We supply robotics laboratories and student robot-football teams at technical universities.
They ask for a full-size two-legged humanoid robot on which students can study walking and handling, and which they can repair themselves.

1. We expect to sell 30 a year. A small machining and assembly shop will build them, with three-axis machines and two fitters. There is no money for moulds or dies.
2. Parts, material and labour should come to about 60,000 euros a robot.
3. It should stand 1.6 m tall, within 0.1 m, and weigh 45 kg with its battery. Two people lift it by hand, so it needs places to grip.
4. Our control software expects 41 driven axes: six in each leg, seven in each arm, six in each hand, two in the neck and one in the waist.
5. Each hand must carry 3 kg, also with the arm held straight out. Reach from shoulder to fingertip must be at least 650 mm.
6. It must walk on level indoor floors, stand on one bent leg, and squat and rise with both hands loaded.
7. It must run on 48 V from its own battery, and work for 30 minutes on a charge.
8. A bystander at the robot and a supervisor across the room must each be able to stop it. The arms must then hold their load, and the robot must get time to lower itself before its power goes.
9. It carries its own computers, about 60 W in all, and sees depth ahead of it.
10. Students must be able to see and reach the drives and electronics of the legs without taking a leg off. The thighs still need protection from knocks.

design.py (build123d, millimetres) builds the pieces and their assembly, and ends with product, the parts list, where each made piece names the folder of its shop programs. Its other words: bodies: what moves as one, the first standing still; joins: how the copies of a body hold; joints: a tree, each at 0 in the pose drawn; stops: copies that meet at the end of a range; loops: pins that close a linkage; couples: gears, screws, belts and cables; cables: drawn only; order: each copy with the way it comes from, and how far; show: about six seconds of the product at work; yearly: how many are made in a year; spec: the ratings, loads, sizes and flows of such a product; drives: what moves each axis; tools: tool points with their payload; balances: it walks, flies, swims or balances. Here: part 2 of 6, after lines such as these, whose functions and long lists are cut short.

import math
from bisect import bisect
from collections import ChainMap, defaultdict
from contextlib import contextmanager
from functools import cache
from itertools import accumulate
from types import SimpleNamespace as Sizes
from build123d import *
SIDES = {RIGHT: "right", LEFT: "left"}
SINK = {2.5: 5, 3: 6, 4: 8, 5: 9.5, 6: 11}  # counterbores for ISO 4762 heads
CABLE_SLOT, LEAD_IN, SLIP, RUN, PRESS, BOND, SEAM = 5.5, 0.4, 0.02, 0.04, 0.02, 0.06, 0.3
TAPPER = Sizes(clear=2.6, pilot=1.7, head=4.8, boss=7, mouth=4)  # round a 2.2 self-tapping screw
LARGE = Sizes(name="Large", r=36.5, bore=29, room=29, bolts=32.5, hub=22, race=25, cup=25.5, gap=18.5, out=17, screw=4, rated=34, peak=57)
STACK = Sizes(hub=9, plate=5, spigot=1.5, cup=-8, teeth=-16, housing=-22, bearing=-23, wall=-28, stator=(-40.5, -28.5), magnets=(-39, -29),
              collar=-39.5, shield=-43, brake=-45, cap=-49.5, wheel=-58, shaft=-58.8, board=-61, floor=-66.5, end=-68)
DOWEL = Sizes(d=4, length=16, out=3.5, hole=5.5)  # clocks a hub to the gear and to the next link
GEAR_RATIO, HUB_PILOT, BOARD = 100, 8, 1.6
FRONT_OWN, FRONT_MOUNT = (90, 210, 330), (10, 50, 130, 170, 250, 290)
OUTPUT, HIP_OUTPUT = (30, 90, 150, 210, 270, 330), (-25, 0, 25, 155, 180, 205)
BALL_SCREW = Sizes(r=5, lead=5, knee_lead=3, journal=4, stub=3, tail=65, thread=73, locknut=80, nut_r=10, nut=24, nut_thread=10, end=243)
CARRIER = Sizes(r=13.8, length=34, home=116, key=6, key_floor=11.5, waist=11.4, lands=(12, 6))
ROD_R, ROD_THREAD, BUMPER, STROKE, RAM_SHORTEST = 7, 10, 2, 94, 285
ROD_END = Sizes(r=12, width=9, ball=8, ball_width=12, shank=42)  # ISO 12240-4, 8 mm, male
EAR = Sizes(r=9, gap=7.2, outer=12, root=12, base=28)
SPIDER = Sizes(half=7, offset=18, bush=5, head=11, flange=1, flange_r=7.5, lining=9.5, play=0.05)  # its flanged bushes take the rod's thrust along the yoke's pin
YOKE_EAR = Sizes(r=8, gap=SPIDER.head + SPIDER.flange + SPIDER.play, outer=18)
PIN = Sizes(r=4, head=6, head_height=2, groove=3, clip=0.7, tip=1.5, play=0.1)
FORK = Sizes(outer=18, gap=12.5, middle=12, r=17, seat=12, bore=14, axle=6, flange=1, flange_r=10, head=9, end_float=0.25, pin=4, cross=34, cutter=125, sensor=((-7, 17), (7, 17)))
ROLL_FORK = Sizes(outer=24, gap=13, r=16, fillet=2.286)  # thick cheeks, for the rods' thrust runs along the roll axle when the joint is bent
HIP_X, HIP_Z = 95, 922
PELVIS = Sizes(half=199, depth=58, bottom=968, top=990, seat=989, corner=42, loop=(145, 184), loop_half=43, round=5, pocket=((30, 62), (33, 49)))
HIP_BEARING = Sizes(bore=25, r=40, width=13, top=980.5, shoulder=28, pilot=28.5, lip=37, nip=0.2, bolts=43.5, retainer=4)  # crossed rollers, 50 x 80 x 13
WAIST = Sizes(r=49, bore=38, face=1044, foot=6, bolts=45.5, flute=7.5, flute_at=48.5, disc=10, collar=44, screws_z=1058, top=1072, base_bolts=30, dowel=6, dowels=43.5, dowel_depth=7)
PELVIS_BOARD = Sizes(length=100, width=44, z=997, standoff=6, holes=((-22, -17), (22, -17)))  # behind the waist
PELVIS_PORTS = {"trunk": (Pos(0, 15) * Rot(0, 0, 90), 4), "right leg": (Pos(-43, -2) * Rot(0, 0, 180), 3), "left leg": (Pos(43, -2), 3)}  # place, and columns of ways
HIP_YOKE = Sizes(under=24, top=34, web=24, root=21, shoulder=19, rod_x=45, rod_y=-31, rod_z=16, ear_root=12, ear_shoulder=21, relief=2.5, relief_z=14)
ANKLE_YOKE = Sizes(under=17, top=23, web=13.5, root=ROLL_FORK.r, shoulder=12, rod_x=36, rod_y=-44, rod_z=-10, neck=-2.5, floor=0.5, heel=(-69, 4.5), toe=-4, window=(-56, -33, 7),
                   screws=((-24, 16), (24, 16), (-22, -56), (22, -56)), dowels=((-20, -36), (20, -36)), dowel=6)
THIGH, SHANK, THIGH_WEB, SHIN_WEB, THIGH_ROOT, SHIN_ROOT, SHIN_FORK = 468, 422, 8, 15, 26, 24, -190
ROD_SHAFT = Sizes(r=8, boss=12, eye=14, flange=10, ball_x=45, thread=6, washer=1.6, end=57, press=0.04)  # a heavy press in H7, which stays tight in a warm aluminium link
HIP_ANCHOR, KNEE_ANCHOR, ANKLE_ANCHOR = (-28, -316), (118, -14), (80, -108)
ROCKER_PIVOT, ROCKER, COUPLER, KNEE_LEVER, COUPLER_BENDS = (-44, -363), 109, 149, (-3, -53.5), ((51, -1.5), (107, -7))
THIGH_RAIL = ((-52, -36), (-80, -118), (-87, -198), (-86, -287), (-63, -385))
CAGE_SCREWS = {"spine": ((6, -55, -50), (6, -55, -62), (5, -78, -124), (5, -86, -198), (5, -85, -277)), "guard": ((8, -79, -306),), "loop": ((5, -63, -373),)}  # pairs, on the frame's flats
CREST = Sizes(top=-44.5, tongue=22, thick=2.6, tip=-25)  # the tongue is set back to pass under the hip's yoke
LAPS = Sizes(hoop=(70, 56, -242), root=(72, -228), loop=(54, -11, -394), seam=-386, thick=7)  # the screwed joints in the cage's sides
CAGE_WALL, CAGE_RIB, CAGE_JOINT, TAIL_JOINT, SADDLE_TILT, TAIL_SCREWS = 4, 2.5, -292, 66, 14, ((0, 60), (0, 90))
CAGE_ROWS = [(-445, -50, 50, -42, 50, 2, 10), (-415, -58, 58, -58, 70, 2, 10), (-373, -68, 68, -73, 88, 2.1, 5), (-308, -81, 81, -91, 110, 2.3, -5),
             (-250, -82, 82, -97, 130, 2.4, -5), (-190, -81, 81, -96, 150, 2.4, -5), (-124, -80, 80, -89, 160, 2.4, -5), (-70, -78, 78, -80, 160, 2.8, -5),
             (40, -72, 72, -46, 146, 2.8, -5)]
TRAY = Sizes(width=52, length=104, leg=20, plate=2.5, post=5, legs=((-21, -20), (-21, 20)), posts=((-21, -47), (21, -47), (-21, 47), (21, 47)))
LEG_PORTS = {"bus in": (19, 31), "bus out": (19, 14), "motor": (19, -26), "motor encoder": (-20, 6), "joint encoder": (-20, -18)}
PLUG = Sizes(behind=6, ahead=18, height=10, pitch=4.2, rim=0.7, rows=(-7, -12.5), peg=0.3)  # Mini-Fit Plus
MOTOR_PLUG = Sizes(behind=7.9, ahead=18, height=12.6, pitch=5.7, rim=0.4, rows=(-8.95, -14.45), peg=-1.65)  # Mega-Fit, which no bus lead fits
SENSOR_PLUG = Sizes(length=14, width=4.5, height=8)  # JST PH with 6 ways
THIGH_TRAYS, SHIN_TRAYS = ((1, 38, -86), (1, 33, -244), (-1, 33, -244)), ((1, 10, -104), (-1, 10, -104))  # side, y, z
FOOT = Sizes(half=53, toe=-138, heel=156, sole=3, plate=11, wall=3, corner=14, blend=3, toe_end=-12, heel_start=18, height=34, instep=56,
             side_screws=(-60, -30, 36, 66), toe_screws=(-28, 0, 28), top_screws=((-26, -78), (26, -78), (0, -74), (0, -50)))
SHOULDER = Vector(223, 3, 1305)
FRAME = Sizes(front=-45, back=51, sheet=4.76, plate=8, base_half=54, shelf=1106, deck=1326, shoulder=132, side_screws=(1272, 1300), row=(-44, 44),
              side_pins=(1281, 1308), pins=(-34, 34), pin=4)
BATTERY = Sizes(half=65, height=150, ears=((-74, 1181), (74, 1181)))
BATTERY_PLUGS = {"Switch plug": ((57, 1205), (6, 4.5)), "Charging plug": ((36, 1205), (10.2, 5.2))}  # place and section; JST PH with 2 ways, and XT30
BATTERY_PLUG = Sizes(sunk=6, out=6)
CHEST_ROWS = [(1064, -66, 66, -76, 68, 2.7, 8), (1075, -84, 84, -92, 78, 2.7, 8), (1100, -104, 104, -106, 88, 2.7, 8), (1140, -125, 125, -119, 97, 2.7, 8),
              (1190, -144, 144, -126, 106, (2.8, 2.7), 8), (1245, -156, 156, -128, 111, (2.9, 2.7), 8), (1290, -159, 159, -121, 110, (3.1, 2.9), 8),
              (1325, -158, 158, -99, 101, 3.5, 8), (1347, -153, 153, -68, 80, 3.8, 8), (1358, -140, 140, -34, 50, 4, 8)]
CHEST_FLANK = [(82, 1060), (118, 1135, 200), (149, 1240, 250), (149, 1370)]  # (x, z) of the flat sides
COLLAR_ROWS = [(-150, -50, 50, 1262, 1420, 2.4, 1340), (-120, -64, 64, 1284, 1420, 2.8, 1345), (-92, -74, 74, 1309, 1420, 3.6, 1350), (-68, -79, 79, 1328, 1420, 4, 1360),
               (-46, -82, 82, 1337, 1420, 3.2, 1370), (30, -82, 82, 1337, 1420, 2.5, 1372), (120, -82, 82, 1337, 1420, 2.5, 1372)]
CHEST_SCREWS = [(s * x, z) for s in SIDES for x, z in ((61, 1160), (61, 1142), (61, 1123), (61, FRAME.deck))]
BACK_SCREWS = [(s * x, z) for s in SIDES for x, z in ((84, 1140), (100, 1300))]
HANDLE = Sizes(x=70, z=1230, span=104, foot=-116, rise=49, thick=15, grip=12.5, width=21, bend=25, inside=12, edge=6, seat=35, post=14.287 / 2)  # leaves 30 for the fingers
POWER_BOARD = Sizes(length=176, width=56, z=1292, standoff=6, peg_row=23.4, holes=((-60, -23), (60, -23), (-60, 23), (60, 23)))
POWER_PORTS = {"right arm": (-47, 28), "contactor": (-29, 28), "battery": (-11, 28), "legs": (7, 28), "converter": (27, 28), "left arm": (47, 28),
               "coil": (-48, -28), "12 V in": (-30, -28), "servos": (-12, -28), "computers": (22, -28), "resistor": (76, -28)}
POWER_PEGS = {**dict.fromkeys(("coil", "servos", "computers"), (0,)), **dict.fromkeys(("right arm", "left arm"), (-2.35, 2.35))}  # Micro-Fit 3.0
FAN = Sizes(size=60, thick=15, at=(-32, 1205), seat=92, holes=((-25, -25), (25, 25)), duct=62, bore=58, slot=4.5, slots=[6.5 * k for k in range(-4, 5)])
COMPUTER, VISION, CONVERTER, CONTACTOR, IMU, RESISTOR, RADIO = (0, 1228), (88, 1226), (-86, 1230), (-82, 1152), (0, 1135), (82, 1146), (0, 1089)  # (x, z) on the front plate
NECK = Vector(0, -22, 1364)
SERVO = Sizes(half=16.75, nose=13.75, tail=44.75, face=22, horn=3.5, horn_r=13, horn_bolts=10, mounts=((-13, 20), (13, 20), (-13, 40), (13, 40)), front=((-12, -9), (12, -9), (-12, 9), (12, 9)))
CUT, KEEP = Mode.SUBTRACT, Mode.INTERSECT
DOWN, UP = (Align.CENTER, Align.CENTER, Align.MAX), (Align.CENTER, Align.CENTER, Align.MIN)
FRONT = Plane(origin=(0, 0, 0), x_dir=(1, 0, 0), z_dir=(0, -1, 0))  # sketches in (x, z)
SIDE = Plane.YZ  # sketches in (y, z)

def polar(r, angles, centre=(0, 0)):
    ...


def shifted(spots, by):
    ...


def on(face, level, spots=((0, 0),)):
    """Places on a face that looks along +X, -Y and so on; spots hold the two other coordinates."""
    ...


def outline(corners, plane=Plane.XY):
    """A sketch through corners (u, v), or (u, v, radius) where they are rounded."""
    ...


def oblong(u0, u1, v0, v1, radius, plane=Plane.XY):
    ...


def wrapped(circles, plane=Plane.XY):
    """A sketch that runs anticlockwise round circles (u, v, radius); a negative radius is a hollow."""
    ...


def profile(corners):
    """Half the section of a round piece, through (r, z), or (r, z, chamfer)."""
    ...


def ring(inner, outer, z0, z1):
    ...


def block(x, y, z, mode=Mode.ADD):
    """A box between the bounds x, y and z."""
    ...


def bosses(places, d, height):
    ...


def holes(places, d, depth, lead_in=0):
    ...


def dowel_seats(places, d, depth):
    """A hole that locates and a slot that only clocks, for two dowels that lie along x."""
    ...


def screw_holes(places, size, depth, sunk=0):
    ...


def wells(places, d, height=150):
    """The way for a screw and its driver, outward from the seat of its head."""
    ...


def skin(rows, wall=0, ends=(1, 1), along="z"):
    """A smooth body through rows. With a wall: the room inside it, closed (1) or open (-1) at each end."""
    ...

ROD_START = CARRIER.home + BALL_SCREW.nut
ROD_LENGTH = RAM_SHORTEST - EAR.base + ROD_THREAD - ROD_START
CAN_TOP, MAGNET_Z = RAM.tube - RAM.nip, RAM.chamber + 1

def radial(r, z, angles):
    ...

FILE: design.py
def make_magnet_cup():
    """Centres the encoder's magnet on the screw's stub, and keeps it away from steel."""
    bore, top = BALL_SCREW.stub + SLIP / 2, BALL_SCREW.thread
    with BuildPart() as cup:
        revolve(profile([(0, MAGNET_Z + 2), (3.05, MAGNET_Z + 2), (3.05, MAGNET_Z), (4.25, MAGNET_Z, 0.3), (4.25, top, 0.3), (bore, top, 0.3), (bore, top - 10), (0, top - 10)]))
    return cup.part


def make_nut_carrier():
    """Screwed onto the ball nut and the rod; it slides on two lands, and the guide's key runs in their groove."""
    z0, z1 = CARRIER.home, CARRIER.home + CARRIER.length
    core, run_out = BALL_SCREW.nut_r - 0.5, z0 + BALL_SCREW.nut_thread + 2
    with BuildPart() as carrier:
        revolve(profile([(BALL_SCREW.nut_r, z0), (CARRIER.r, z0, 0.6), (CARRIER.r, z1, 0.6), (ROD_R, z1), (ROD_R, ROD_START), (core, ROD_START), (core, run_out), (BALL_SCREW.nut_r, run_out)]))
        revolve(ring(CARRIER.waist, CARRIER.r + 1, z0 + CARRIER.lands[0], z1 - CARRIER.lands[1]), mode=CUT)
        block((-CARRIER.key / 2, CARRIER.key / 2), (-CARRIER.r, -CARRIER.key_floor), (z0, z1), CUT)
    return carrier.part


def make_ram_rod():
    with BuildPart() as rod:
        revolve(profile([(5.5, 0), (ROD_R, 0, 0.6), (ROD_R, ROD_LENGTH, 0.6), (5.5, ROD_LENGTH)]))
    return rod.part


def make_clevis(bore):
    with BuildPart() as clevis:
        extrude(wrapped([(-EAR.r, -EAR.base, 0), (EAR.r, -EAR.base, 0), (0, 0, EAR.r)], SIDE), amount=EAR.outer, both=True)
        block((-EAR.gap, EAR.gap), (-EAR.r, EAR.r), (-EAR.root, EAR.r), CUT)
        holes(on("+X", EAR.outer), 2 * bore, 2 * EAR.outer, LEAD_IN)
        holes(on("-Z", -EAR.base), 2 * ROD_R, EAR.base - EAR.root)
    return clevis.part


def make_rod_end():
    with BuildPart() as eye:
        extrude(wrapped([(-4, ROD_END.r + 4, 0), (0, 0, ROD_END.r), (4, ROD_END.r + 4, 0)], SIDE), amount=ROD_END.width / 2, both=True)
        bosses(on("+Z", ROD_END.r), 8, ROD_END.shank - ROD_END.r)
        Sphere(ROD_END.ball + SLIP, mode=CUT)
    return eye.part


def make_rod_end_ball():
    half = ROD_END.ball_width / 2
    with BuildPart() as ball:
        Sphere(ROD_END.ball)
        Cylinder(ROD_END.r, 2 * half, mode=KEEP)
        holes(on("+Z", half) + on("-Z", -half), 2 * PIN.r, half, 0.5)
    return ball.part


def make_spider():
    """Its head is wide along the yoke's pin, against the tilt that a leaning rod gives it."""
    s = SPIDER
    with BuildPart() as spider:
        extrude(wrapped([(-s.half, -s.offset - s.half, 0), (s.half, -s.offset - s.half, 0), (0, 0, s.half)], FRONT), amount=s.head, both=True)
        extrude(wrapped([(0, -s.offset, s.half), (s.head, -s.flange_r, 0), (s.head, s.half, 0), (-s.head, s.half, 0), (-s.head, -s.flange_r, 0)], SIDE), amount=s.half, both=True, mode=KEEP)
        holes(on("-Y", -s.head) + on("+Y", s.head), 2 * s.bush, s.head, LEAD_IN)
        holes(on("+X", s.half, [(0, -s.offset)]), 2 * s.bush, 2 * s.half, LEAD_IN)
    return spider.part


def make_flanged_bush(bore, seat, rim, inner, face, end):
    """Along z: it starts at inner, and its flange lies between face and end."""
    with BuildPart() as bush:
        revolve(profile([(bore, inner), (seat, inner, 0.3), (seat, face), (rim, face), (rim, end), (bore, end, 0.5)]))
    return bush.part


def make_spider_bush():
    s, end = SPIDER, SPIDER.head + SPIDER.flange
    return make_flanged_bush(PIN.r, s.bush, s.flange_r, end - s.lining, s.head, end)


def make_pin(grip):
    """Headed pin for an E-clip; z = 0 is the middle of its grip."""
    r, head, groove = PIN.r - RUN / 2, grip / 2, -grip / 2 - PIN.play
    with BuildPart() as pin:
        revolve(profile([(0, groove - 0.8 - PIN.tip), (r, groove - 0.8 - PIN.tip, LEAD_IN), (r, groove - 0.8), (PIN.groove, groove - 0.8), (PIN.groove, groove), (r, groove), (r, head),
                         (PIN.head, head), (PIN.head, head + PIN.head_height, LEAD_IN), (0, head + PIN.head_height)]))
    return pin.part


# ---------------------------------------------------------------- pelvis and waist

WAIST_BOLTS, WAIST_FLUTES = (polar(r, [22.5 + 45 * k for k in range(8)]) for r in (WAIST.bolts, WAIST.flute_at))
WAIST_ANGLES = range(0, 360, 30)
BASE_BOLTS = polar(WAIST.base_bolts, (45, 135, 225, 315))
WAIST_DOWELS, BASE_DOWELS = (polar(r, (0, 180)) for r in (WAIST.dowels, WAIST.base_bolts))
WAIST_HUB = WAIST.face + STACK.hub
RETAINER_BOLTS = polar(HIP_BEARING.bolts, [22.5 + 45 * k for k in range(8)])
RETAINER_Z = HIP_BEARING.top - HIP_BEARING.width
RETAINER_RIM = PELVIS.bottom - HIP_BEARING.nip  # the screws draw the rim onto the plate
PELVIS_BOARD_SCREWS = on("+Y", PELVIS.depth, shifted(PELVIS_BOARD.holes, (0, PELVIS_BOARD.z)))


def module_seat(m, place, depth):
    """The pilot bore and bolt circle that take a module's face; place looks toward the module."""
    holes([place], 2 * m.hub + 8, depth, LEAD_IN)
    screw_holes([place * Pos(x, -y) for x, y in polar(m.bolts, FRONT_MOUNT)], 3, depth)


def make_pelvis_plate():
    """Carries the waist, and for each leg a yaw module above and a bearing below, whose pilot and seat are bored in line; it ends in two rounded carrying loops."""
    p, b, thick, floor = PELVIS, HIP_BEARING, PELVIS.top - PELVIS.bottom, PELVIS.seat - STACK.plate
    hips = [(s * HIP_X, 0) for s in SIDES]
    with BuildPart() as plate:
        extrude(oblong(-p.half, p.half, -p.depth, p.depth, p.corner, Plane.XY.offset(p.bottom)), amount=thick)
        for s in SIDES:
            near, far = (s * x for x in p.loop)
            extrude(outline([(near, -p.loop_half, 8), (far, -p.loop_half, 28), (far, p.loop_half, 28), (near, p.loop_half, 8)], Plane.XY.offset(p.top)), amount=thick, dir=(0, 0, -1), mode=CUT)
        fillet([edge for edge in plate.edges() if edge.bounding_box().size.Z < 1], p.round)
        holes(on("+Z", p.top), 2 * WAIST.bore, thick, LEAD_IN)
        holes(on("+Z", p.top, hips), 2 * LARGE.r + 1, p.top - p.seat)
        holes(on("+Z", p.seat, hips), 2 * b.pilot, STACK.plate, LEAD_IN)
        holes(on("-Z", p.bottom, hips), 2 * b.lip, floor - p.bottom)
        holes(on("-Z", p.bottom, hips), 2 * b.r, b.top - p.bottom, LEAD_IN)
        for hip in hips:
            screw_holes(on("+Z", p.seat, [(hip[0] + x, -y) for x, y in polar(LARGE.bolts, FRONT_MOUNT)]), 3, STACK.plate)
            holes(on("-Z", p.bottom, shifted(RETAINER_BOLTS, hip)), 3, 8)
        (x0, x1), (y0, y1) = p.pocket
        for s in SIDES:  # pockets in the underside
            for t in SIDES:
                extrude(oblong(s * x0, s * x1, t * y0, t * y1, 6, Plane.XY.offset(p.bottom)), amount=thick - 4, dir=(0, 0, 1), mode=CUT)
        holes(on("+Z", p.top, WAIST_BOLTS), 4, 12)
        holes(on("+Z", p.top, WAIST_DOWELS), WAIST.dowel, WAIST.dowel_depth)
        holes(PELVIS_BOARD_SCREWS, 3, 8)
    return plate.part


def make_hip_retainer():
    """Clamps the outer ring of a leg's bearing in the pelvis plate."""
    b, low = HIP_BEARING, RETAINER_Z - HIP_BEARING.retainer
    with BuildPart() as retainer:
        revolve(profile([(b.lip, low, LEAD_IN), (b.bolts + 3.5, low, 0.6), (b.bolts + 3.5, RETAINER_RIM), (b.r, RETAINER_RIM), (b.r, RETAINER_Z), (b.lip, RETAINER_Z)]))
        screw_holes(on("-Z", low, RETAINER_BOLTS), 3, RETAINER_RIM - low)
    return retainer.part


def make_hip_bearing(outer):
    """One ring; the rollers are drawn as a ridge on the inner one."""
    b, middle, pitch = HIP_BEARING, HIP_BEARING.width / 2, (HIP_BEARING.bore + HIP_BEARING.r) / 2
    gap = 0.05 * outer
    track = [(pitch + gap, 0), (pitch + gap, middle - 3), (pitch + 3 + gap, middle), (pitch + gap, middle + 3), (pitch + gap, b.width)]
    with BuildPart() as race:
        revolve(profile(track + [(b.r if outer else b.bore, z, 0.6) for z in (b.width, 0)]))
    return race.part


def make_pelvis_board():
    b = PELVIS_BOARD
    with BuildPart() as board:
        extrude(oblong(-b.length / 2, b.length / 2, -b.width / 2, b.width / 2, 3), amount=BOARD)
        holes(on("+Z", BOARD, [(x, -z) for x, z in b.holes]), 3.2, BOARD)
        for at, columns in PELVIS_PORTS.values():
            plug_holes(at, columns)
    return board.part


def make_waist_housing():
    top, foot = WAIST.face + STACK.plate, PELVIS.top + WAIST.foot
    with BuildPart() as housing:
        revolve(profile([(WAIST.bore, PELVIS.top, LEAD_IN), (WAIST.r, PELVIS.top, LEAD_IN), (WAIST.r, top, 2), (LARGE.hub + 4, top), (LARGE.hub + 4, WAIST.face, LEAD_IN), (WAIST.bore, WAIST.face)]))
        holes(on("+Z", top, WAIST_FLUTES), 2 * WAIST.flute, top - foot)
        screw_holes(on("+Z", foot, WAIST_BOLTS), 4, WAIST.foot)
        screw_holes(on("+Z", top, polar(LARGE.bolts, FRONT_MOUNT)), 3, STACK.plate)
        dowel_seats(on("-Z", PELVIS.top, WAIST_DOWELS), WAIST.dowel, WAIST.dowel_depth)
    return housing.part


def make_waist_disc():
    top = WAIST_HUB + WAIST.disc
    with BuildPart() as disc:
        revolve(profile([(HUB_PILOT, WAIST_HUB, LEAD_IN), (WAIST.bore - SLIP, WAIST_HUB, LEAD_IN), (WAIST.bore - SLIP, top, 0.8), (HUB_PILOT, top, LEAD_IN)]))
        screw_holes(on("+Z", top, polar(LARGE.out, OUTPUT)), 4, WAIST.disc, sunk=WAIST.disc - STACK.plate)
        holes(on("+Z", top, [(LARGE.out, 0)]), DOWEL.d, WAIST.disc)
        holes(radial(WAIST.bore, WAIST.screws_z, WAIST_ANGLES), 3, 10)
    return disc.part


def make_waist_collar():
    """Slips over the waist disc; its ring of screws lets the torso be lifted off."""
    rim, seat = WAIST_HUB - 1, WAIST_HUB + WAIST.disc
    with BuildPart() as collar:
        revolve(profile([(WAIST.bore, rim, LEAD_IN), (WAIST.collar, rim, LEAD_IN), (WAIST.collar, WAIST.top, LEAD_IN), (LARGE.hub, WAIST.top, LEAD_IN), (LARGE.hub, seat), (WAIST.bore, seat)]))
        screw_holes(radial(WAIST.collar, WAIST.screws_z, WAIST_ANGLES), 3, WAIST.collar - WAIST.bore + 1)
        holes(on("+Z", WAIST.top, BASE_BOLTS), 5, WAIST.top - seat)
        holes(on("+Z", WAIST.top, BASE_DOWELS), WAIST.dowel, WAIST.top - seat)
    return collar.part


# ---------------------------------------------------------------- legs

def pivot_seat(at, fork=FORK):
    """The two bush seats of a fork, in line, and the encoder's screws; at is the pivot's frame."""
    cheek = Pos(0, 0, fork.outer)
    holes([at * cheek, at * Rot(180, 0, 0) * cheek], FORK.bore, fork.outer, LEAD_IN)
    holes([at * cheek * Pos(spot) for spot in FORK.sensor], 2.5, min(fork.outer - fork.gap, 6.5))


def pivot_frame(at, out, root):
    """z along the axle toward its encoder, y toward the root of the fork."""
    return Plane(origin=at, x_dir=Vector(root).cross(Vector(out)), z_dir=out).location


HIP_ROLL_PIVOT = pivot_frame((0, 0, 0), (0, 1, 0), (0, 0, 1))
TOP_PIVOT = pivot_frame((0, 0, 0), (1, 0, 0), (0, 0, -1))
ANKLE_PIVOT = pivot_frame((0, 0, -SHANK), (1, 0, 0), (0, 0, 1))


def lug(x, z, r, half, shoulder, root, plane):
    """Round about its pin at (x, z); it widens to its shoulder, and runs on straight to its root."""
    return wrapped([(x, z, r), (x + half, shoulder, 0), (x + half, root, 0), (x - half, root, 0), (x - half, shoulder, 0)], plane)


def yoke(y, half):
    """A plate with the fork of the roll axis; half is the plate's outline at +x."""
    f = ROLL_FORK
    with BuildPart() as part:
        extrude(lug(0, 0, f.r, y.root, y.shoulder, y.under, FRONT), amount=f.outer, both=True)
        extrude(outline([(-f.gap, -f.r), (f.gap, -f.r), (f.gap, y.web, f.fillet), (-f.gap, y.web, f.fillet)], SIDE), amount=y.root, both=True, mode=CUT)
        extrude(outline(half + [(-c[0], *c[1:]) for c in half[::-1]], Plane.XY.offset(y.under)), amount=y.top - y.under, dir=(0, 0, 1))
        pivot_seat(HIP_ROLL_PIVOT, f)
    return part.part


def spider_pin_holes(sizes):
    holes(on("-Y", sizes.rod_y - YOKE_EAR.outer, [(s * sizes.rod_x, sizes.rod_z) for s in SIDES]), 2 * PIN.r, 2 * YOKE_EAR.outer, LEAD_IN)


def make_hip_yoke():
    """A pair of short ears at each front corner takes a spider; between them the edge is set back for the cage's crest."""
    y, e, back = HIP_YOKE, YOKE_EAR, ROLL_FORK.outer
    inner, outer, front, edge = y.rod_x - y.ear_root, y.rod_x + y.ear_root, y.rod_y - e.outer, y.rod_y - e.gap
    half = [(inner, edge, 5.8), (inner, front), (outer, front), (outer, y.rod_y + e.outer), (26, 6, 10), (26, back, 4)]
    with BuildPart() as part:
        add(yoke(y, half))
        with BuildPart(mode=CUT):  # the front cheek's tip is stepped back for the clevis that passes it at full roll
            block((-y.root, y.root), (-back, y.relief - back), (-ROLL_FORK.r, y.relief_z))
            extrude(lug(0, 0, FORK.flange_r + 0.5, y.root, y.relief_z, y.under, FRONT), amount=back, mode=CUT)
        for x in (s * y.rod_x for s in SIDES):
            for face in (y.rod_y + e.outer, edge):
                extrude(lug(x, y.rod_z, e.r, y.ear_root, y.ear_shoulder, y.under, FRONT.offset(-face)), amount=e.outer - e.gap)
        spider_pin_holes(y)
        holes(on("+Z", y.top), 2 * HUB_PILOT, y.top - y.under, LEAD_IN)
        screw_holes(on("+Z", y.top, polar(LARGE.out, HIP_OUTPUT)), 4, y.top - y.under)
        holes(on("+Z", y.top, [(0, -LARGE.out)]), DOWEL.d, DOWEL.hole)
    return part.part


def make_ankle_yoke():
    """Each spider hangs between short ears on a side plate, which is braced fore and aft; the rear screws stand close to them."""
    y, e = ANKLE_YOKE, YOKE_EAR
    side, tip, (back, shoulder) = y.rod_x + e.r, y.rod_z - e.r, y.heel
    half = [(side, back), (side, 8, 6), (30, ROLL_FORK.outer, 6)]
    plate = [(back, y.top), (back, shoulder), (y.rod_y - e.outer, y.neck, 3), (y.rod_y - e.outer, tip), (y.rod_y - e.gap, tip), (y.rod_y - e.gap, y.floor, 2.8),
             (y.rod_y + e.gap, y.floor, 2.8), (y.rod_y + e.gap, tip), (y.rod_y + e.outer, tip), (y.rod_y + e.outer, y.neck, 3), (y.toe, y.under, 3), (0, y.under), (0, y.top)]
    with BuildPart() as part:
        add(yoke(y, half))
        for x in (s * y.rod_x for s in SIDES):
            with BuildPart():
                extrude(outline(plate, SIDE.offset(x)), amount=e.r, both=True)
                extrude(wrapped([(x, y.rod_z, e.r), (x + e.r, y.top, 0), (x - e.r, y.top, 0)], FRONT), amount=-back, mode=KEEP)
                extrude(oblong(*y.window, y.under, 4, SIDE.offset(x)), amount=e.r, both=True, mode=CUT)
        spider_pin_holes(y)
        screw_holes(on("+Z", y.top, y.screws), 5, y.top - y.under)
        dowel_seats(on("+Z", y.top, y.dowels), y.dowel, y.top - y.under)
    return part.part


CROSS_PINS = on("+X", FORK.middle) + on("-Y", -FORK.middle, [(0, -FORK.cross)])
KNEE_BOSS = 15
KNEE_PIN = on("-Y", -KNEE_BOSS - 2, [(0, -THIGH)])


def make_cross():
    """A square block with two bores at right angles, each end rounded about its own."""
    half, offset = FORK.middle, FORK.cross
    with BuildPart() as cross:
        extrude(wrapped([(-half, -offset - half, 0), (half, -offset - half, 0), (0, 0, half)], FRONT), amount=half, both=True)
        extrude(wrapped([(0, -offset, half), (half, half, 0), (-half, half, 0)], SIDE), amount=half, both=True, mode=KEEP)
        holes(on("-Y", -half) + on("+X", half, [(0, -offset)]), 2 * FORK.axle, 2 * half, LEAD_IN)
        holes(CROSS_PINS, FORK.pin, 2 * half)
    return cross.part


def axle_ends(fork):
    """The tip, which stands out by the end float, the underside of the head, and its top."""
    end = fork.outer + FORK.flange
    return -end - FORK.end_float, end, end + 3.5


def make_axle(fork):
    """Non-magnetic, for its head holds the encoder's magnet. The head and a washer at the tip run on the flanges of the bushes."""
    r, (tip, end, top) = FORK.axle - SLIP, axle_ends(fork)
    with BuildPart() as axle:
        revolve(profile([(3, tip), (r, tip, 0.5), (r, end), (FORK.head, end), (FORK.head, top, LEAD_IN), (3.05, top), (3.05, top - 2), (0, top - 2), (0, tip + 14), (3, tip + 14)]))
        holes(on("+X", FORK.axle), FORK.pin, 2 * FORK.axle)
    return axle.part


def make_pivot_bush(fork):
    return make_flanged_bush(FORK.axle, FORK.bore / 2, FORK.flange_r, fork.gap, fork.outer, fork.outer + FORK.flange)


def make_joint_encoder():
    with BuildPart() as encoder:
        extrude(wrapped([(0, 0, 10), (7, 17, 3.5), (-7, 17, 3.5)]), amount=7.5)
        holes(on("-Z", 0), 28, 5)
        screw_holes(on("+Z", 7.5, FORK.sensor), 2.5, 7.5)
    return encoder.part


def tray_legs(side, y, z):
    return [(y + u, z + v) for u, v in TRAY.legs]


def sawn(centre, d, half):
    """The slot of a fork, as a side cutter leaves it."""
    holes(on("+X", half, [centre]), d, 2 * half)


def make_thigh_frame():
    """A truss, forked at the hip. Its horn takes the knee actuator, its front rail the cage."""
    with BuildPart() as frame:
        extrude(outline(THIGH_OUTLINE, SIDE), amount=FORK.middle, both=True)
        for y, z, r in ((0, 0, FORK.r), (0, -THIGH, KNEE_BOSS), (*KNEE_ANCHOR, 13)):
            bosses(on("+X", -FORK.middle, [(y, z)]), 2 * r, 2 * FORK.middle)
        bosses(on("+X", -FORK.outer, [HIP_ANCHOR]), 2 * ROD_SHAFT.boss, 2 * FORK.outer)
        for s in SIDES:
            extrude(wrapped([(0, 0, FORK.r), (-11, -34, 6), (11, -34, 6)], SIDE.offset(s * FORK.middle)), amount=s * (FORK.outer - FORK.middle))
        for s in SIDES:
            extrude(outline([(-110, -296), (40, -296), (40, -70), (96, -50), (96, 10), (44, 10), (44, -44, 14), (-110, -44)], SIDE.offset(s * THIGH_WEB)), amount=s * FORK.outer, mode=CUT)
        for slot in THIGH_SLOTS:
            sawn(*slot)
        for window in THIGH_WINDOWS:
            extrude(outline([(*corner, 6) for corner in window], SIDE), amount=FORK.outer, both=True, mode=CUT)
        for _, y, z in CAGE_PAIRS:  # flats for the cage
            extrude(oblong(y - 20, y, z - 11.5, z + 11.5, 6, SIDE), amount=FORK.middle, both=True, mode=CUT)
        holes(CAGE_FEET, 3, 7)
        pivot_seat(TOP_PIVOT)
        holes(on("+X", FORK.outer, [HIP_ANCHOR]), 2 * ROD_SHAFT.r, 2 * FORK.outer, LEAD_IN)
        holes(on("+X", FORK.middle, [(0, -THIGH)]), 2 * FORK.axle, 2 * FORK.middle, LEAD_IN)
        holes(KNEE_PIN, FORK.pin, 2 * KNEE_BOSS + 4)
        holes(on("+X", FORK.middle, [ROCKER_PIVOT]), 2 * SPIDER.bush, 2 * FORK.middle, LEAD_IN)
        holes(on("+X", FORK.middle, [KNEE_ANCHOR]), 2 * PIN.r, 2 * FORK.middle, LEAD_IN)
        for side, y, z in THIGH_TRAYS:
            holes(on("+X" if side > 0 else "-X", side * THIGH_WEB, tray_legs(side, y, z)), 3, 2 * THIGH_WEB)
        holes(on("+Z", HORN_TOP, TAIL_SCREWS), 3, 9)
    return frame.part


HORN_TOP = KNEE_ANCHOR[1] + 13
CAGE_PAIRS = [pair for pairs in CAGE_SCREWS.values() for pair in pairs]
CAGE_FEET = [foot for x, y, z in CAGE_PAIRS for foot in on("-Y", y, [(s * x, z) for s in SIDES])]
THIGH_SLOTS = [((0, FORK.cutter / 2 - THIGH_ROOT), FORK.cutter, FORK.gap), ((KNEE_ANCHOR[0] + 23, KNEE_ANCHOR[1] - 7), 80, ROD_END.ball_width / 2 + 0.1)]
SHIN_SLOTS = [((0, z), FORK.cutter, FORK.gap) for z in (FORK.cutter / 2 - SHIN_ROOT, SHIN_ROOT - FORK.cutter / 2 - SHANK)]
THIGH_OUTLINE = [(-FORK.r, HORN_TOP), (-FORK.r, -28, 10), *[(*p, 10) for p in THIGH_RAIL], (-26, -402, 30), (-KNEE_BOSS, -THIGH), (KNEE_BOSS, -THIGH), (0, -390, 60), (4, -330, 60), (21, -276, 60),
                 (25, -58, 20), (KNEE_ANCHOR[0], HORN_TOP - 26), (KNEE_ANCHOR[0], HORN_TOP), (FORK.r, HORN_TOP)]
THIGH_WINDOWS = [[(-42, -50), (-44, -74), (-69, -120), (8, -120), (8, -50)], [(-71, -127), (-77, -195), (7, -195), (8, -127)], [(-77, -202), (-76, -276), (-72, -294), (-1, -294), (5, -272), (7, -202)],
                 [(-68, -302), (-61, -344), (-46, -344), (-46, -302)]]


def make_shin_beam():
    """Bowed forward, forked at both ends; the knee's coupler hangs in its deep upper fork, and the ankle actuators on a closed triangle."""
    with BuildPart() as beam:
        extrude(wrapped(SHIN_OUTLINE, SIDE), amount=FORK.outer, both=True)
        for s in SIDES:
            block((s * SHIN_WEB, s * FORK.outer), (-60, 100), (SHIN_FORK - 4, 40 - SHANK), CUT)
        extrude(oblong(-FORK.gap, FORK.gap, SHIN_FORK, 30, 10, FRONT.offset(14)), amount=-120, mode=CUT)
        for slot in SHIN_SLOTS:
            sawn(*slot)
        for window in SHIN_WINDOWS:
            extrude(outline([(*corner, 5) for corner in window], SIDE), amount=FORK.outer, both=True, mode=CUT)
        extrude(outline(SHIN_TRIANGLE, SIDE), amount=FORK.outer, both=True, mode=CUT)
        pivot_seat(TOP_PIVOT)
        pivot_seat(ANKLE_PIVOT)
        holes(on("+X", FORK.outer, [ANKLE_ANCHOR]), 2 * ROD_SHAFT.r, 2 * FORK.outer, LEAD_IN)
        holes(on("+X", FORK.outer, [KNEE_LEVER]), 2 * PIN.r, 2 * FORK.outer, LEAD_IN)
        holes(KNEE_POINTS, 3, FORK.outer - FORK.gap)
        for side, y, z in SHIN_TRAYS:
            holes(on("+X" if side > 0 else "-X", side * FORK.outer, tray_legs(side, y, z)), 3, FORK.outer - FORK.gap)
    return beam.part


SHIN_OUTLINE = [(0, 0, FORK.r), (662, -200, 700), (0, -SHANK, FORK.r), (410, -300, -400), (74, -218, -60), (*ANKLE_ANCHOR, ROD_SHAFT.eye)]
SHIN_WINDOWS = [[(-28, -198), (-28, -244), (4, -244), (8, -198)], [(-28, -252), (-23, -304), (2, -304), (3, -252)], [(-22, -312), (-14, -362), (4, -362), (2, -312)]]
KNEE_POINTS = on("+X", FORK.outer, [(y, z) for y in (-9, 7) for z in (-29, -40)])  # screws where a knee pad can be fixed
SHIN_TRIANGLE = [(6, -72, 10), (6, -168, 10), (60, -112, 10), (32, -72, 10)]


def make_rod_shaft():
    """Carries the rod ends of a pair of actuators on solid journals; it is pressed into its link up to the flange."""
    s, journal = ROD_SHAFT, PIN.r - SLIP / 2
    shoulder, seat, r = s.ball_x - ROD_END.ball_width / 2, s.ball_x + ROD_END.ball_width / 2 - 0.3, s.r + s.press / 2
    end = [(5, shoulder), (journal, shoulder, LEAD_IN), (journal, seat, 0.3), (s.thread / 2, seat), (s.thread / 2, s.end, 0.6), (0, s.end)]
    body = [(r, -FORK.outer), (r, FORK.outer), (s.flange, FORK.outer), (s.flange, FORK.outer + 2), (s.r, FORK.outer + 2)]
    with BuildPart() as shaft:
        revolve(profile([(c[0], -c[1], *c[2:]) for c in end[::-1]] + body + end))
    return shaft.part


def make_rocker():
    with BuildPart() as rocker:
        extrude(wrapped([(0, 0, 12), (ROCKER, 0, 9)]), amount=FORK.outer - FORK.gap)
        extrude(wrapped([(20, 0, 5), (ROCKER - 18, 0, 4)]), amount=FORK.outer - FORK.gap, mode=CUT)
        holes(on("+Z", FORK.outer - FORK.gap, [(0, 0), (ROCKER, 0)]), 2 * PIN.r, FORK.outer - FORK.gap, LEAD_IN)
    return rocker.part


def make_coupler():
    """Bent round the knee's boss for the straight leg, and the other way round the ankle actuators' shaft for the shut one."""
    first, second = COUPLER_BENDS
    with BuildPart() as coupler:
        extrude(wrapped([(0, 0, 9), (*first, 29), (*second, -11), (COUPLER, 0, 9), (*second, 29), (*first, -11)]), amount=SPIDER.half, both=True)
        holes(on("+Z", SPIDER.half, [(0, 0), (COUPLER, 0)]), 2 * SPIDER.bush, 2 * SPIDER.half, LEAD_IN)
    return coupler.part


def make_board_tray():
    top = TRAY.leg + TRAY.plate
    with BuildPart() as tray:
        extrude(oblong(-TRAY.width / 2, TRAY.width / 2, -TRAY.length / 2, TRAY.length / 2, 3, Plane.XY.offset(TRAY.leg)), amount=TRAY.plate)
        bosses(on("+Z", 0, TRAY.legs), 10, TRAY.leg)
        bosses(on("+Z", top, TRAY.posts), 6.5, TRAY.post)
        screw_holes(on("+Z", top, TRAY.legs), 3, top, sunk=top - 4)
        holes(on("+Z", top + TRAY.post, TRAY.posts), TAPPER.pilot, TRAY.post + TRAY.plate)
    return tray.part


def plug_holes(at, columns, p=PLUG):
    """The holes for the pegs and pins of a side-entry socket; a narrow one has one peg."""
    row = [p.pitch * (k - (columns - 1) / 2) for k in range(columns)]
    holes([at * Pos(p.peg, y, BOARD) for y in ((row[0], row[-1]) if columns > 2 else (0,))], 3, BOARD)
    holes([at * Pos(x, y, BOARD) for x in p.rows for y in row], 1.8, BOARD)


def make_leg_driver():
    with BuildPart() as board:
        extrude(oblong(-TRAY.width / 2, TRAY.width / 2, -TRAY.length / 2, TRAY.length / 2, 3), amount=BOARD)
        holes(on("+Z", BOARD, TRAY.posts), 2.7, BOARD)
        for port in ("bus in", "bus out"):
            plug_holes(Pos(LEG_PORTS[port]), 3)
        plug_holes(Pos(LEG_PORTS["motor"]), 2, MOTOR_PLUG)
    return board.part

def make_power_plug(columns, p=PLUG):
    """The side-entry socket with its latched plug, which leaves along +x."""
    half = columns * p.pitch / 2 + p.rim
    with BuildPart() as plug:
        block((-p.behind, 7), (-half, half), (0, p.height))
        block((7, p.ahead), (0.3 - half, half - 0.3), (0.3, p.height - 0.3))
        block((3, p.ahead - 4), (-2, 2), (p.height - 0.3, p.height + 2))
    return plug.part


def make_sensor_plug():
    p = SENSOR_PLUG
    with BuildPart() as plug:
        block((-p.width / 2, p.width / 2), (-p.length / 2, p.length / 2), (0, p.height - 2))
        block((0.4 - p.width / 2, p.width / 2 - 0.4), (0.6 - p.length / 2, p.length / 2 - 0.6), (p.height - 2, p.height))
    return plug.part


@cache
def cage_shell():
    with BuildPart() as shell:
        add(skin(CAGE_ROWS))
        add(skin(CAGE_ROWS, CAGE_WALL, (-1, -1)), mode=CUT)
    return shell.part


def cage_pads(piece):
    """Pads that stand on the frame's flats, each with a pair of screws."""
    for x, y, z in CAGE_SCREWS[piece]:
        with BuildPart(mode=Mode.PRIVATE) as pad:
            block((-x - 4, x + 4), (y - 30, y), (z - 5, z + 5))
            add(skin(CAGE_ROWS, 1), mode=KEEP)
        add(pad.part)
        seats = on("-Y", y - 5, [(s * x, z) for s in SIDES])
        screw_holes(seats, 3, 5)
        wells(seats, SINK[3])


def lap_faces(lap):
    x, *spot = lap
    return on("+X", x, [spot]) + on("-X", -x, [spot])


def lap_lugs(lap, root):
    """Lugs that stand on a strap at root, and reach behind the next one to take its screw."""
    x, *spot = lap
    for s in SIDES:
        extrude(wrapped([(*spot, 4), (*root, 4)], SIDE.offset(s * x)), amount=-s * LAPS.thick)
    pillars(lap_faces((x - LAPS.thick, *root)), 7, skin(CAGE_ROWS, 1))
    holes(lap_faces(lap), TAPPER.pilot, LAPS.thick)


def lap_seats(lap):
    pillars(lap_faces(lap), 8, skin(CAGE_ROWS, 1))
    tapping_seats(lap_faces(lap), 3)


def make_cage_spine():
    """The winged crest between the hip rods, and the strap down the front of the thigh."""
    half = [(10, CAGE_JOINT), (10, -86), (15, -84), (17, -76), (38, -70, 20), (48, -56, 3), (32, -50, 10), (24, CREST.top)]
    back = CAGE_SCREWS["spine"][0][1]
    with BuildPart() as spine:
        extrude(outline(half + [(-c[0], *c[1:]) for c in half[::-1]], FRONT.offset(40)), amount=80, dir=(0, -1, 0))
        add(cage_shell(), mode=KEEP)
        with BuildPart(mode=Mode.PRIVATE) as ledge:
            block((-CREST.tongue, CREST.tongue), (back - 30, back), (CREST.top - 2, CREST.top))
            add(skin(CAGE_ROWS, 1), mode=KEEP)
        add(ledge.part)
        extrude(oblong(-CREST.tongue, CREST.tongue, CREST.top - 6, CREST.tip, 4, FRONT.offset(-back)), amount=CREST.thick)
        cage_pads("spine")
    return spine.part


HOOP = [(-120, -300), (-40, -298, 120), (30, -252, 200), (170, -130), (170, -156), (40, -268, 200), (-36, -317, 120), (-120, -319)]
KNEE_LOOP = [(-80, -414), (-22, -416, 22), (-6, -290), (10, -280), (-8, -432, 34), (-80, -430)]
STRAP_SEAM = -328


def make_cage_guard():
    """The slanted hoop round the thigh, with the struts that run down to the knee's loop."""
    _, y, _ = LAPS.loop
    with BuildPart() as guard:
        extrude(outline(HOOP, SIDE), amount=100, both=True)
        extrude(outline(KNEE_LOOP, SIDE), amount=100, both=True)
        block((-10, 10), (-120, -30), (-300, CAGE_JOINT - SEAM))
        block((-15, 15), (-120, -30), (STRAP_SEAM + SEAM, -310))
        block((-100, 100), (TAIL_JOINT, 180), (-300, -100), CUT)
        block((-100, 100), (-120, 20), (-440, LAPS.seam + SEAM), CUT)
        add(cage_shell(), mode=KEEP)
        cage_pads("guard")
        lap_lugs(LAPS.loop, (y + 1, LAPS.seam + 6))
        lap_seats(LAPS.hoop)
    return guard.part


def make_cage_loop():
    """The loop over the knee, with its strap, which is ribbed inside."""
    with BuildPart() as loop:
        extrude(outline(KNEE_LOOP, SIDE), amount=100, both=True)
        block((-100, 100), (-120, 20), (LAPS.seam, -270), CUT)
        block((-10, 10), (-120, -30), (-422, STRAP_SEAM))
        add(cage_shell(), mode=KEEP)
        with BuildPart(mode=Mode.PRIVATE) as rib:
            block((-8, 8), (-120, -30), (-428, STRAP_SEAM))
            add(skin(CAGE_ROWS, 1), mode=KEEP)
            add(skin(CAGE_ROWS, CAGE_WALL + CAGE_RIB, (-1, -1)), mode=CUT)
        add(rib.part)
        cage_pads("loop")
        lap_seats(LAPS.loop)
    return loop.part


def make_cage_tail():
    """The saddle over the knee actuator, and the rear strap down to the hoop."""
    seat = Plane(Pos(0, 0, HORN_TOP + 1) * Rot(SADDLE_TILT, 0, 0))
    with BuildPart(mode=Mode.PRIVATE) as rib:
        add(skin(CAGE_ROWS, -CAGE_WALL, (0, 0)))
        add(skin(CAGE_ROWS, 1, (-1, -1)), mode=CUT)
        block((-13, 13), (120, 180), (-156, HORN_TOP + 28), KEEP)
    with BuildPart() as tail:
        extrude(outline(HOOP, SIDE), amount=100, both=True)
        block((-16, 16), (120, 180), (-160, HORN_TOP + 30))
        block((-100, 100), (-130, TAIL_JOINT), (-330, -100), CUT)
        add(cage_shell(), mode=KEEP)
        add(rib.part)
        extrude(outline([(-44, 16, 8), (44, 16, 8), (48, 154, 42), (-48, 154, 42)], seat.offset(-14)), amount=18)
        extrude(outline([(-41, 0), (41, 0), (45, 147, 39), (-45, 147, 39)], seat.offset(-14)), amount=14, mode=CUT)
        extrude(oblong(-24, 24, 0, 51, 8, seat.offset(-14)), amount=20, mode=CUT)
        feet = on("+Z", HORN_TOP, TAIL_SCREWS)
        for foot, (_, y) in zip(feet, TAIL_SCREWS):
            bosses([foot], 10, y * math.tan(math.radians(SADDLE_TILT)) + 3)
        screw_seats(feet, 3, 4)
        lap_lugs(LAPS.hoop, LAPS.root)
    return tail.part


def foot_plan(inset, z):
    return oblong(inset - FOOT.half, FOOT.half - inset, FOOT.toe + inset, FOOT.heel - inset, FOOT.corner - inset, Plane.XY.offset(z))


FOOT_SCREW_Z = (FOOT.sole + FOOT.plate) / 2
FOOT_INSET = FOOT.wall + 0.2
TOE_FEET, TOE_FLOOR = on("+Z", FOOT.plate, FOOT.top_screws), 19.5


def foot_screws(inset, toe):
    """Places of the screws in the rim of the toe or heel cover, that far inside its face."""
    side = [(y, FOOT_SCREW_Z) for y in FOOT.side_screws if (y < 0) == toe]
    return on("+X", FOOT.half - inset, side) + on("-X", inset - FOOT.half, side) + on("-Y", FOOT.toe + inset, [(x, FOOT_SCREW_Z) for x in FOOT.toe_screws if toe])


def make_foot_plate():
    with BuildPart() as plate:
        extrude(foot_plan(FOOT_INSET, FOOT.sole), amount=FOOT.plate - FOOT.sole)
        for y0, y1 in ((FOOT.toe + 15, -84), (-72, -26), (70, FOOT.heel - 10)):  # pockets between ribs
            for x0, x1 in ((-38, -6), (6, 38)):
                extrude(oblong(x0, x1, y0, y1, 10, Plane.XY.offset(FOOT.plate)), amount=-5.5, mode=CUT)
        holes(on("+Z", FOOT.plate, [(x, -y) for x, y in ANKLE_YOKE.screws]), 5, FOOT.plate - FOOT.sole)
        holes(on("+Z", FOOT.plate, [(x, -y) for x, y in ANKLE_YOKE.dowels]), ANKLE_YOKE.dowel, FOOT.plate - FOOT.sole)
        holes(TOE_FEET, 3, FOOT.plate - FOOT.sole)
        holes(foot_screws(FOOT_INSET, True) + foot_screws(FOOT_INSET, False), 3, 9)
    return plate.part


def make_sole():
    with BuildPart() as sole:
        extrude(foot_plan(FOOT_INSET, 0), amount=FOOT.sole)
    return sole.part


def foot_cover(top, wall):
    """The foot's plan, cut to a side outline; with a wall, the room under it."""
    with BuildPart() as cover:
        extrude(foot_plan(wall, 0 if wall else 1), amount=FOOT.instep + 5)
        extrude(outline([(y, z - wall, *r) for y, z, *r in top] + [(top[-1][0], -1), (top[0][0], -1)], SIDE), amount=FOOT.half + 1, both=True, mode=KEEP)
        if not wall:
            fillet([edge for edge in cover.edges() if edge.bounding_box().min.Z > FOOT.plate and edge.bounding_box().size.X < 2 * FOOT.corner], FOOT.blend)
    return cover.part


def make_toe_cover():
    """Slopes up to two cheeks, with a scoop between them for the shin."""
    top = [(FOOT.toe - 1, 22), (FOOT.toe + 12, 31, 20), (-80, FOOT.height + 2, 120), (-36, FOOT.instep, 14), (FOOT.toe_end, FOOT.height)]
    scoop = [(-84, FOOT.height + 4), (-70, FOOT.height + 2), (-30, FOOT.height + 2), (-30, 70), (-84, 70)]
    with BuildPart() as cover:
        add(foot_cover(top, 0))
        extrude(outline(scoop, SIDE), amount=32, both=True, mode=CUT)
        with BuildPart(mode=CUT):
            add(foot_cover(top, FOOT.wall))
            block((-35, 35), (-90, -30), (FOOT.height + 2 - FOOT.wall, 70), CUT)
        block((-35, 35), (-34, 0), (0, 70), CUT)
        bosses(TOE_FEET, 11, FOOT.height - FOOT.plate)
        screw_seats(TOE_FEET, 3, TOE_FLOOR)
        screw_holes(foot_screws(0, True), 3, FOOT.wall + 1, sunk=1)
    return cover.part


def make_heel_cover():
    top = [(FOOT.heel_start, 18), (FOOT.heel_start + 24, FOOT.height - 4, 20), (FOOT.heel - 10, FOOT.height, 14), (FOOT.heel + 1, 26)]
    with BuildPart() as cover:
        add(foot_cover(top, 0))
        add(foot_cover(top, FOOT.wall), mode=CUT)
        extrude(oblong(-46, 46, 0, 78, 10), amount=FOOT.instep, mode=CUT)
        screw_holes(foot_screws(0, False), 3, FOOT.wall + 1, sunk=1)
    return cover.part


# ---------------------------------------------------------------- torso

PLATE_FRONT, PLATE_BACK = FRAME.front - FRAME.sheet, FRAME.back + FRAME.sheet
HANDLE_FEET = [(s * HANDLE.x, HANDLE.z + t * HANDLE.span / 2) for s in SIDES for t in (-1, 1)]
DECK_LEVELS = (WAIST.top + FRAME.plate / 2, FRAME.shelf - FRAME.plate / 2, FRAME.deck - FRAME.plate / 2)
SIDE_PLATE_X = FRAME.shoulder + STACK.plate - FRAME.plate / 2
FRAME_SCREWS = [(x, z) for z in DECK_LEVELS for x in FRAME.row] + [(s * SIDE_PLATE_X, z) for s in SIDES for z in FRAME.side_screws]
FRAME_PINS = [(x, z) for z in DECK_LEVELS for x in FRAME.pins] + [(s * SIDE_PLATE_X, z) for s in SIDES for z in FRAME.side_pins]
UNITS = {"Motion computer": (COMPUTER, (117, 37, 108), -1), "Inertial sensor": (IMU, (36, 12, 24), -1), "Vision computer": (VISION, (34, 88, 84), 1),
         "Converter": (CONVERTER, (32, 88, 54), 1), "Contactor": (CONTACTOR, (30, 48, 36), 1),
         "Braking resistor": (RESISTOR, (29, 16, 50), 1), "Radio stop": (RADIO, (52, 14, 24), -1)}  # place, size, and before (-1) or behind (1) the front plate


def unit_screws(size):
    """Two screws across a unit's longer side, from its middle."""
    return [(s * (size[0] / 2 - 8), 0) if size[0] > size[2] else (0, s * (size[2] / 2 - 8)) for s in SIDES]


UNIT_SCREWS = [spot for at, size, _ in UNITS.values() for spot in shifted(unit_screws(size), at)]


def make_unit(name):
    """A cased unit; y = 0 is its mounting face."""
    _, size, way = UNITS[name]
    with BuildPart() as unit:
        extrude(oblong(-size[0] / 2, size[0] / 2, -size[2] / 2, size[2] / 2, 4, FRONT), amount=size[1], dir=(0, way, 0))
        holes(on("-Y" if way > 0 else "+Y", 0, unit_screws(size)), 3, 8)
    return unit.part


def frame_plate(y, windows):
    half = [(FRAME.base_half, WAIST.top), (84, 1112, 10), (108, 1172, 20), (SIDE_PLATE_X + 5, 1262, 6), (SIDE_PLATE_X + 5, 1312, 4), (100, FRAME.deck, 10)]
    with BuildPart() as plate:
        extrude(outline(half + [(-c[0], *c[1:]) for c in half[::-1]], FRONT.offset(-y)), amount=FRAME.sheet, dir=(0, 1, 0))
        for window in windows:
            extrude(oblong(*window, FRONT.offset(-y)), amount=FRAME.sheet, dir=(0, 1, 0), mode=CUT)
        screw_holes(on("-Y", y, FRAME_SCREWS), 4, FRAME.sheet)
        holes(on("-Y", y, FRAME_PINS), FRAME.pin, FRAME.sheet)
    return plate.part


def make_front_plate():
    with BuildPart() as plate:
        add(frame_plate(PLATE_FRONT, [(-40, 40, 1160, 1308, 10), (24, 52, 1112, 1150, 6), (-52, -24, 1112, 1150, 6)]))
        for x, z in (spot for spot in CHEST_SCREWS if spot[1] == FRAME.deck):  # ears for the collar's screws
            extrude(wrapped([(x - 12, z, 0), (x + 12, z, 0), (x, z + 1, 4.5)], FRONT.offset(-PLATE_FRONT)), amount=FRAME.sheet, dir=(0, 1, 0))
        screw_holes(on("-Y", PLATE_FRONT, HANDLE_FEET), 6, FRAME.sheet)
        screw_holes(on("-Y", PLATE_FRONT, UNIT_SCREWS), 3, FRAME.sheet)
        holes(on("-Y", PLATE_FRONT, CHEST_SCREWS), 3, FRAME.sheet)
    return plate.part


POWER_SCREWS = shifted(POWER_BOARD.holes, (0, POWER_BOARD.z))


def make_back_plate():
    windows = [(-BATTERY.half - 1, BATTERY.half + 1, FRAME.shelf, FRAME.shelf + BATTERY.height + 1, 3), (73, 104, 1200, 1284, 8), (-104, -73, 1200, 1284, 8), (-30, 30, 1082, 1096, 6)]
    with BuildPart() as plate:
        add(frame_plate(FRAME.back, windows))
        holes(on("+Y", PLATE_BACK, BACK_SCREWS + POWER_SCREWS), 3, FRAME.sheet)
        holes(on("+Y", PLATE_BACK, BATTERY.ears), 4, FRAME.sheet)
    return plate.part


def deck_edges(row, z):
    return [place for face, y in (("-Y", FRAME.front), ("+Y", FRAME.back)) for place in on(face, y, [(x, z) for x in row])]


def deck(z):
    """A level plate between the front and back plates, tapped and pinned in both edges."""
    with BuildPart() as plate:
        block((-FRAME.base_half, FRAME.base_half), (FRAME.front, FRAME.back), (z - FRAME.plate / 2, z + FRAME.plate / 2))
        holes(deck_edges(FRAME.row, z), 4, 12)
        holes(deck_edges(FRAME.pins, z), FRAME.pin, 6)
    return plate.part


def make_torso_base():
    top = WAIST.top + FRAME.plate
    with BuildPart() as plate:
        add(deck(DECK_LEVELS[0]))
        holes(on("+Z", top), 2 * LARGE.hub, FRAME.plate)
        screw_holes(on("+Z", top, BASE_BOLTS), 5, FRAME.plate)
        dowel_seats(on("+Z", top, BASE_DOWELS), WAIST.dowel, FRAME.plate)
    return plate.part


def make_battery_shelf():
    with BuildPart() as plate:
        add(deck(DECK_LEVELS[1]))
        extrude(oblong(-38, 38, -36, 30, 10, Plane.XY.offset(FRAME.shelf)), amount=-FRAME.plate, mode=CUT)
    return plate.part


NECK_SCREWS = shifted(SERVO.mounts, (NECK.X, NECK.Y))
NECK_SERVO_TOP = FRAME.deck - FRAME.plate
NECK_WAY, DECK_BUSH = (-36, -16), Sizes(bore=6, r=8)  # the bush keeps the head's cables, which swing with the neck, off the deck's edge


def make_neck_deck():
    with BuildPart() as plate:
        add(deck(DECK_LEVELS[2]))
        holes(on("+Z", FRAME.deck, [(NECK.X, NECK.Y)]), 2 * SERVO.horn_r + 3, FRAME.plate, LEAD_IN)
        screw_holes(on("+Z", FRAME.deck, NECK_SCREWS), 2.5, FRAME.plate, sunk=3)
        holes(on("+Z", FRAME.deck, [NECK_WAY]), 2 * DECK_BUSH.r, FRAME.plate, LEAD_IN)
        for window in ((23, 46, -29, 35), (-46, -23, -2, 35)):
            extrude(oblong(*window, 8, Plane.XY.offset(FRAME.deck)), amount=-FRAME.plate, mode=CUT)
    return plate.part


def shoulder_edges(levels):
    return [place for face, y in (("-Y", FRAME.front), ("+Y", FRAME.back)) for place in on(face, y - SHOULDER.Y, [(SHOULDER.Z - z, STACK.plate - FRAME.plate / 2) for z in levels])]


def make_shoulder_plate():
    """Takes the shoulder's pitch module; z = 0 is the module's face, and y runs fore and aft."""
    y0, y1, drop = FRAME.front - SHOULDER.Y, FRAME.back - SHOULDER.Y, STACK.plate - FRAME.plate
    with BuildPart() as plate:
        extrude(outline([(40, y0), (40, y1), (-10, y1), (-38, 20, 12), (-38, -20, 12), (-10, y0)], Plane.XY.offset(drop)), amount=FRAME.plate, dir=(0, 0, 1))
        holes(on("-Z", drop), 2 * LARGE.r + 0.5, -drop)
        module_seat(LARGE, on("-Z", 0)[0], STACK.plate)
        holes(shoulder_edges(FRAME.side_screws), 4, 10.5)
        holes(shoulder_edges(FRAME.side_pins), FRAME.pin, 6)
    return plate.part


def make_battery():
    """13 cells in series, 3 in parallel, with its management board and sockets for the switch and the charger; two ears hold it to the back plate."""
    with BuildPart() as pack:
        extrude(oblong(-BATTERY.half, BATTERY.half, FRAME.shelf, FRAME.shelf + BATTERY.height, 4, FRONT.offset(-PLATE_BACK - 3)), amount=FRAME.back - FRAME.front - 3, dir=(0, -1, 0))
        extrude(oblong(-80, 80, BATTERY.ears[0][1] - 12, BATTERY.ears[0][1] + 12, 4, FRONT.offset(-PLATE_BACK)), amount=3, dir=(0, 1, 0))
        screw_holes(on("+Y", PLATE_BACK + 3, BATTERY.ears), 4, 3)
        for name, (at, _) in BATTERY_PLUGS.items():
            add(on("+Y", PLATE_BACK + 3, [at])[0] * make_battery_plug(name), mode=CUT)
    return pack.part


def make_battery_plug(name):
    """Keyed by two bevelled edges; z = 0 is the battery's face."""
    x, y = (size / 2 for size in BATTERY_PLUGS[name][1])
    with BuildPart() as plug:
        extrude(outline([(-x, -y), (x - 1.2, -y), (x, 1.2 - y), (x, y - 1.2), (x - 1.2, y), (-x, y)], Plane.XY.offset(-BATTERY_PLUG.sunk)), amount=BATTERY_PLUG.sunk + BATTERY_PLUG.out)
    return plug.part


def make_power_board():
    with BuildPart() as board:
        extrude(oblong(-POWER_BOARD.length / 2, POWER_BOARD.length / 2, -POWER_BOARD.width / 2, POWER_BOARD.width / 2, 3), amount=BOARD)
        holes(on("+Z", BOARD, POWER_BOARD.holes), 3.2, BOARD)
        pegs = [(POWER_PORTS[port][0] + x, math.copysign(POWER_BOARD.peg_row, POWER_PORTS[port][1])) for port, spots in POWER_PEGS.items() for x in spots]
        holes(on("+Z", BOARD, pegs), 3, BOARD)
    return board.part


def make_fan():
    with BuildPart() as fan:
        extrude(oblong(-FAN.size / 2, FAN.size / 2, -FAN.size / 2, FAN.size / 2, 4), amount=FAN.thick)
        revolve(ring(13, 28.5, 0, FAN.thick), mode=CUT)
        with Locations(Rot(0, 0, 45), Rot(0, 0, -45)):  # the motor's struts
            Box(FAN.size, 3, 2, align=UP)
        screw_holes(on("+Z", FAN.thick, FAN.holes), 2.5, FAN.thick)
    return fan.part


def make_stop_button():
    """z = 0 is the panel's face."""
    with BuildPart() as button:
        revolve(profile([(0, -28), (11, -28), (11, 0), (14.5, 0), (14.5, 5), (10, 5), (10, 12), (18, 12, 1), (18, 22, 4), (0, 22)]))
    return button.part


def make_panel_unit():
    """A 16 mm switch or socket; z = 0 is the panel's face."""
    with BuildPart() as unit:
        revolve(profile([(0, -20), (8, -20), (8, 0), (9.5, 0), (9.5, 2, 0.8), (6.5, 2), (6.5, 1), (0, 1)]))
    return unit.part


TRUNK = Sizes(d=6.5, height=9, clip=28)


def make_cable_clip():
    with BuildPart() as clip:
        extrude(wrapped([(-9, 0, 0), (9, 0, 0), (0, TRUNK.height, TRUNK.d / 2 + 2)], FRONT), amount=4, both=True)
        holes(on("+Y", 4, [(0, TRUNK.height)]), TRUNK.d, 8)
    return clip.part


def make_handle_post():
    length = PLATE_FRONT - HANDLE.foot
    with BuildPart() as post:
        revolve(profile([(3, 0), (HANDLE.post, 0, 0.5), (HANDLE.post, length, 0.5), (3, length), (3, length - 18), (0, length - 18), (0, 18), (3, 18)]))
    return post.part


def handle_bow():
    """A bow with rounded edges; its feet stand on y = 0."""
    h, outer, inner = HANDLE, HANDLE.span / 2 + HANDLE.thick / 2, HANDLE.span / 2 - HANDLE.thick / 2
    corners = [(0, -outer), (0, -inner), (h.grip - h.rise, -inner, h.inside), (h.grip - h.rise, inner, h.inside), (0, inner), (0, outer),
               (-h.rise, outer, h.bend), (-h.rise, -outer, h.bend)]
    with BuildPart() as bow:
        extrude(outline(corners, SIDE), amount=h.width / 2, both=True)
        fillet([e for e in bow.edges() if abs(abs(e.center().X) - h.width / 2) < 0.01 and e.center().Y < -0.01], h.edge)
    return bow.part


def make_handle():
    """Screwed on from the front, through its bends."""
    seats = on("-Y", -HANDLE.seat, [(0, s * HANDLE.span / 2) for s in SIDES])
    with BuildPart() as handle:
        add(handle_bow())
        screw_holes(seats, 6, HANDLE.seat)
        wells(seats, 10.5)
    return handle.part


@cache
def chest(wall):
    """The chest's outside, or with a wall its room: a loft with flat sides, and the collar scooped out of its top."""
    flank = [(x - wall, *rest) for x, *rest in CHEST_FLANK]
    with BuildPart() as body:
        add(skin(CHEST_ROWS, wall))
        extrude(outline(flank + [(-x, *rest) for x, *rest in flank[::-1]], FRONT), amount=150, both=True, mode=KEEP)
        add(skin(COLLAR_ROWS, -wall, (0, 0), "y"), mode=CUT)
    return body.part
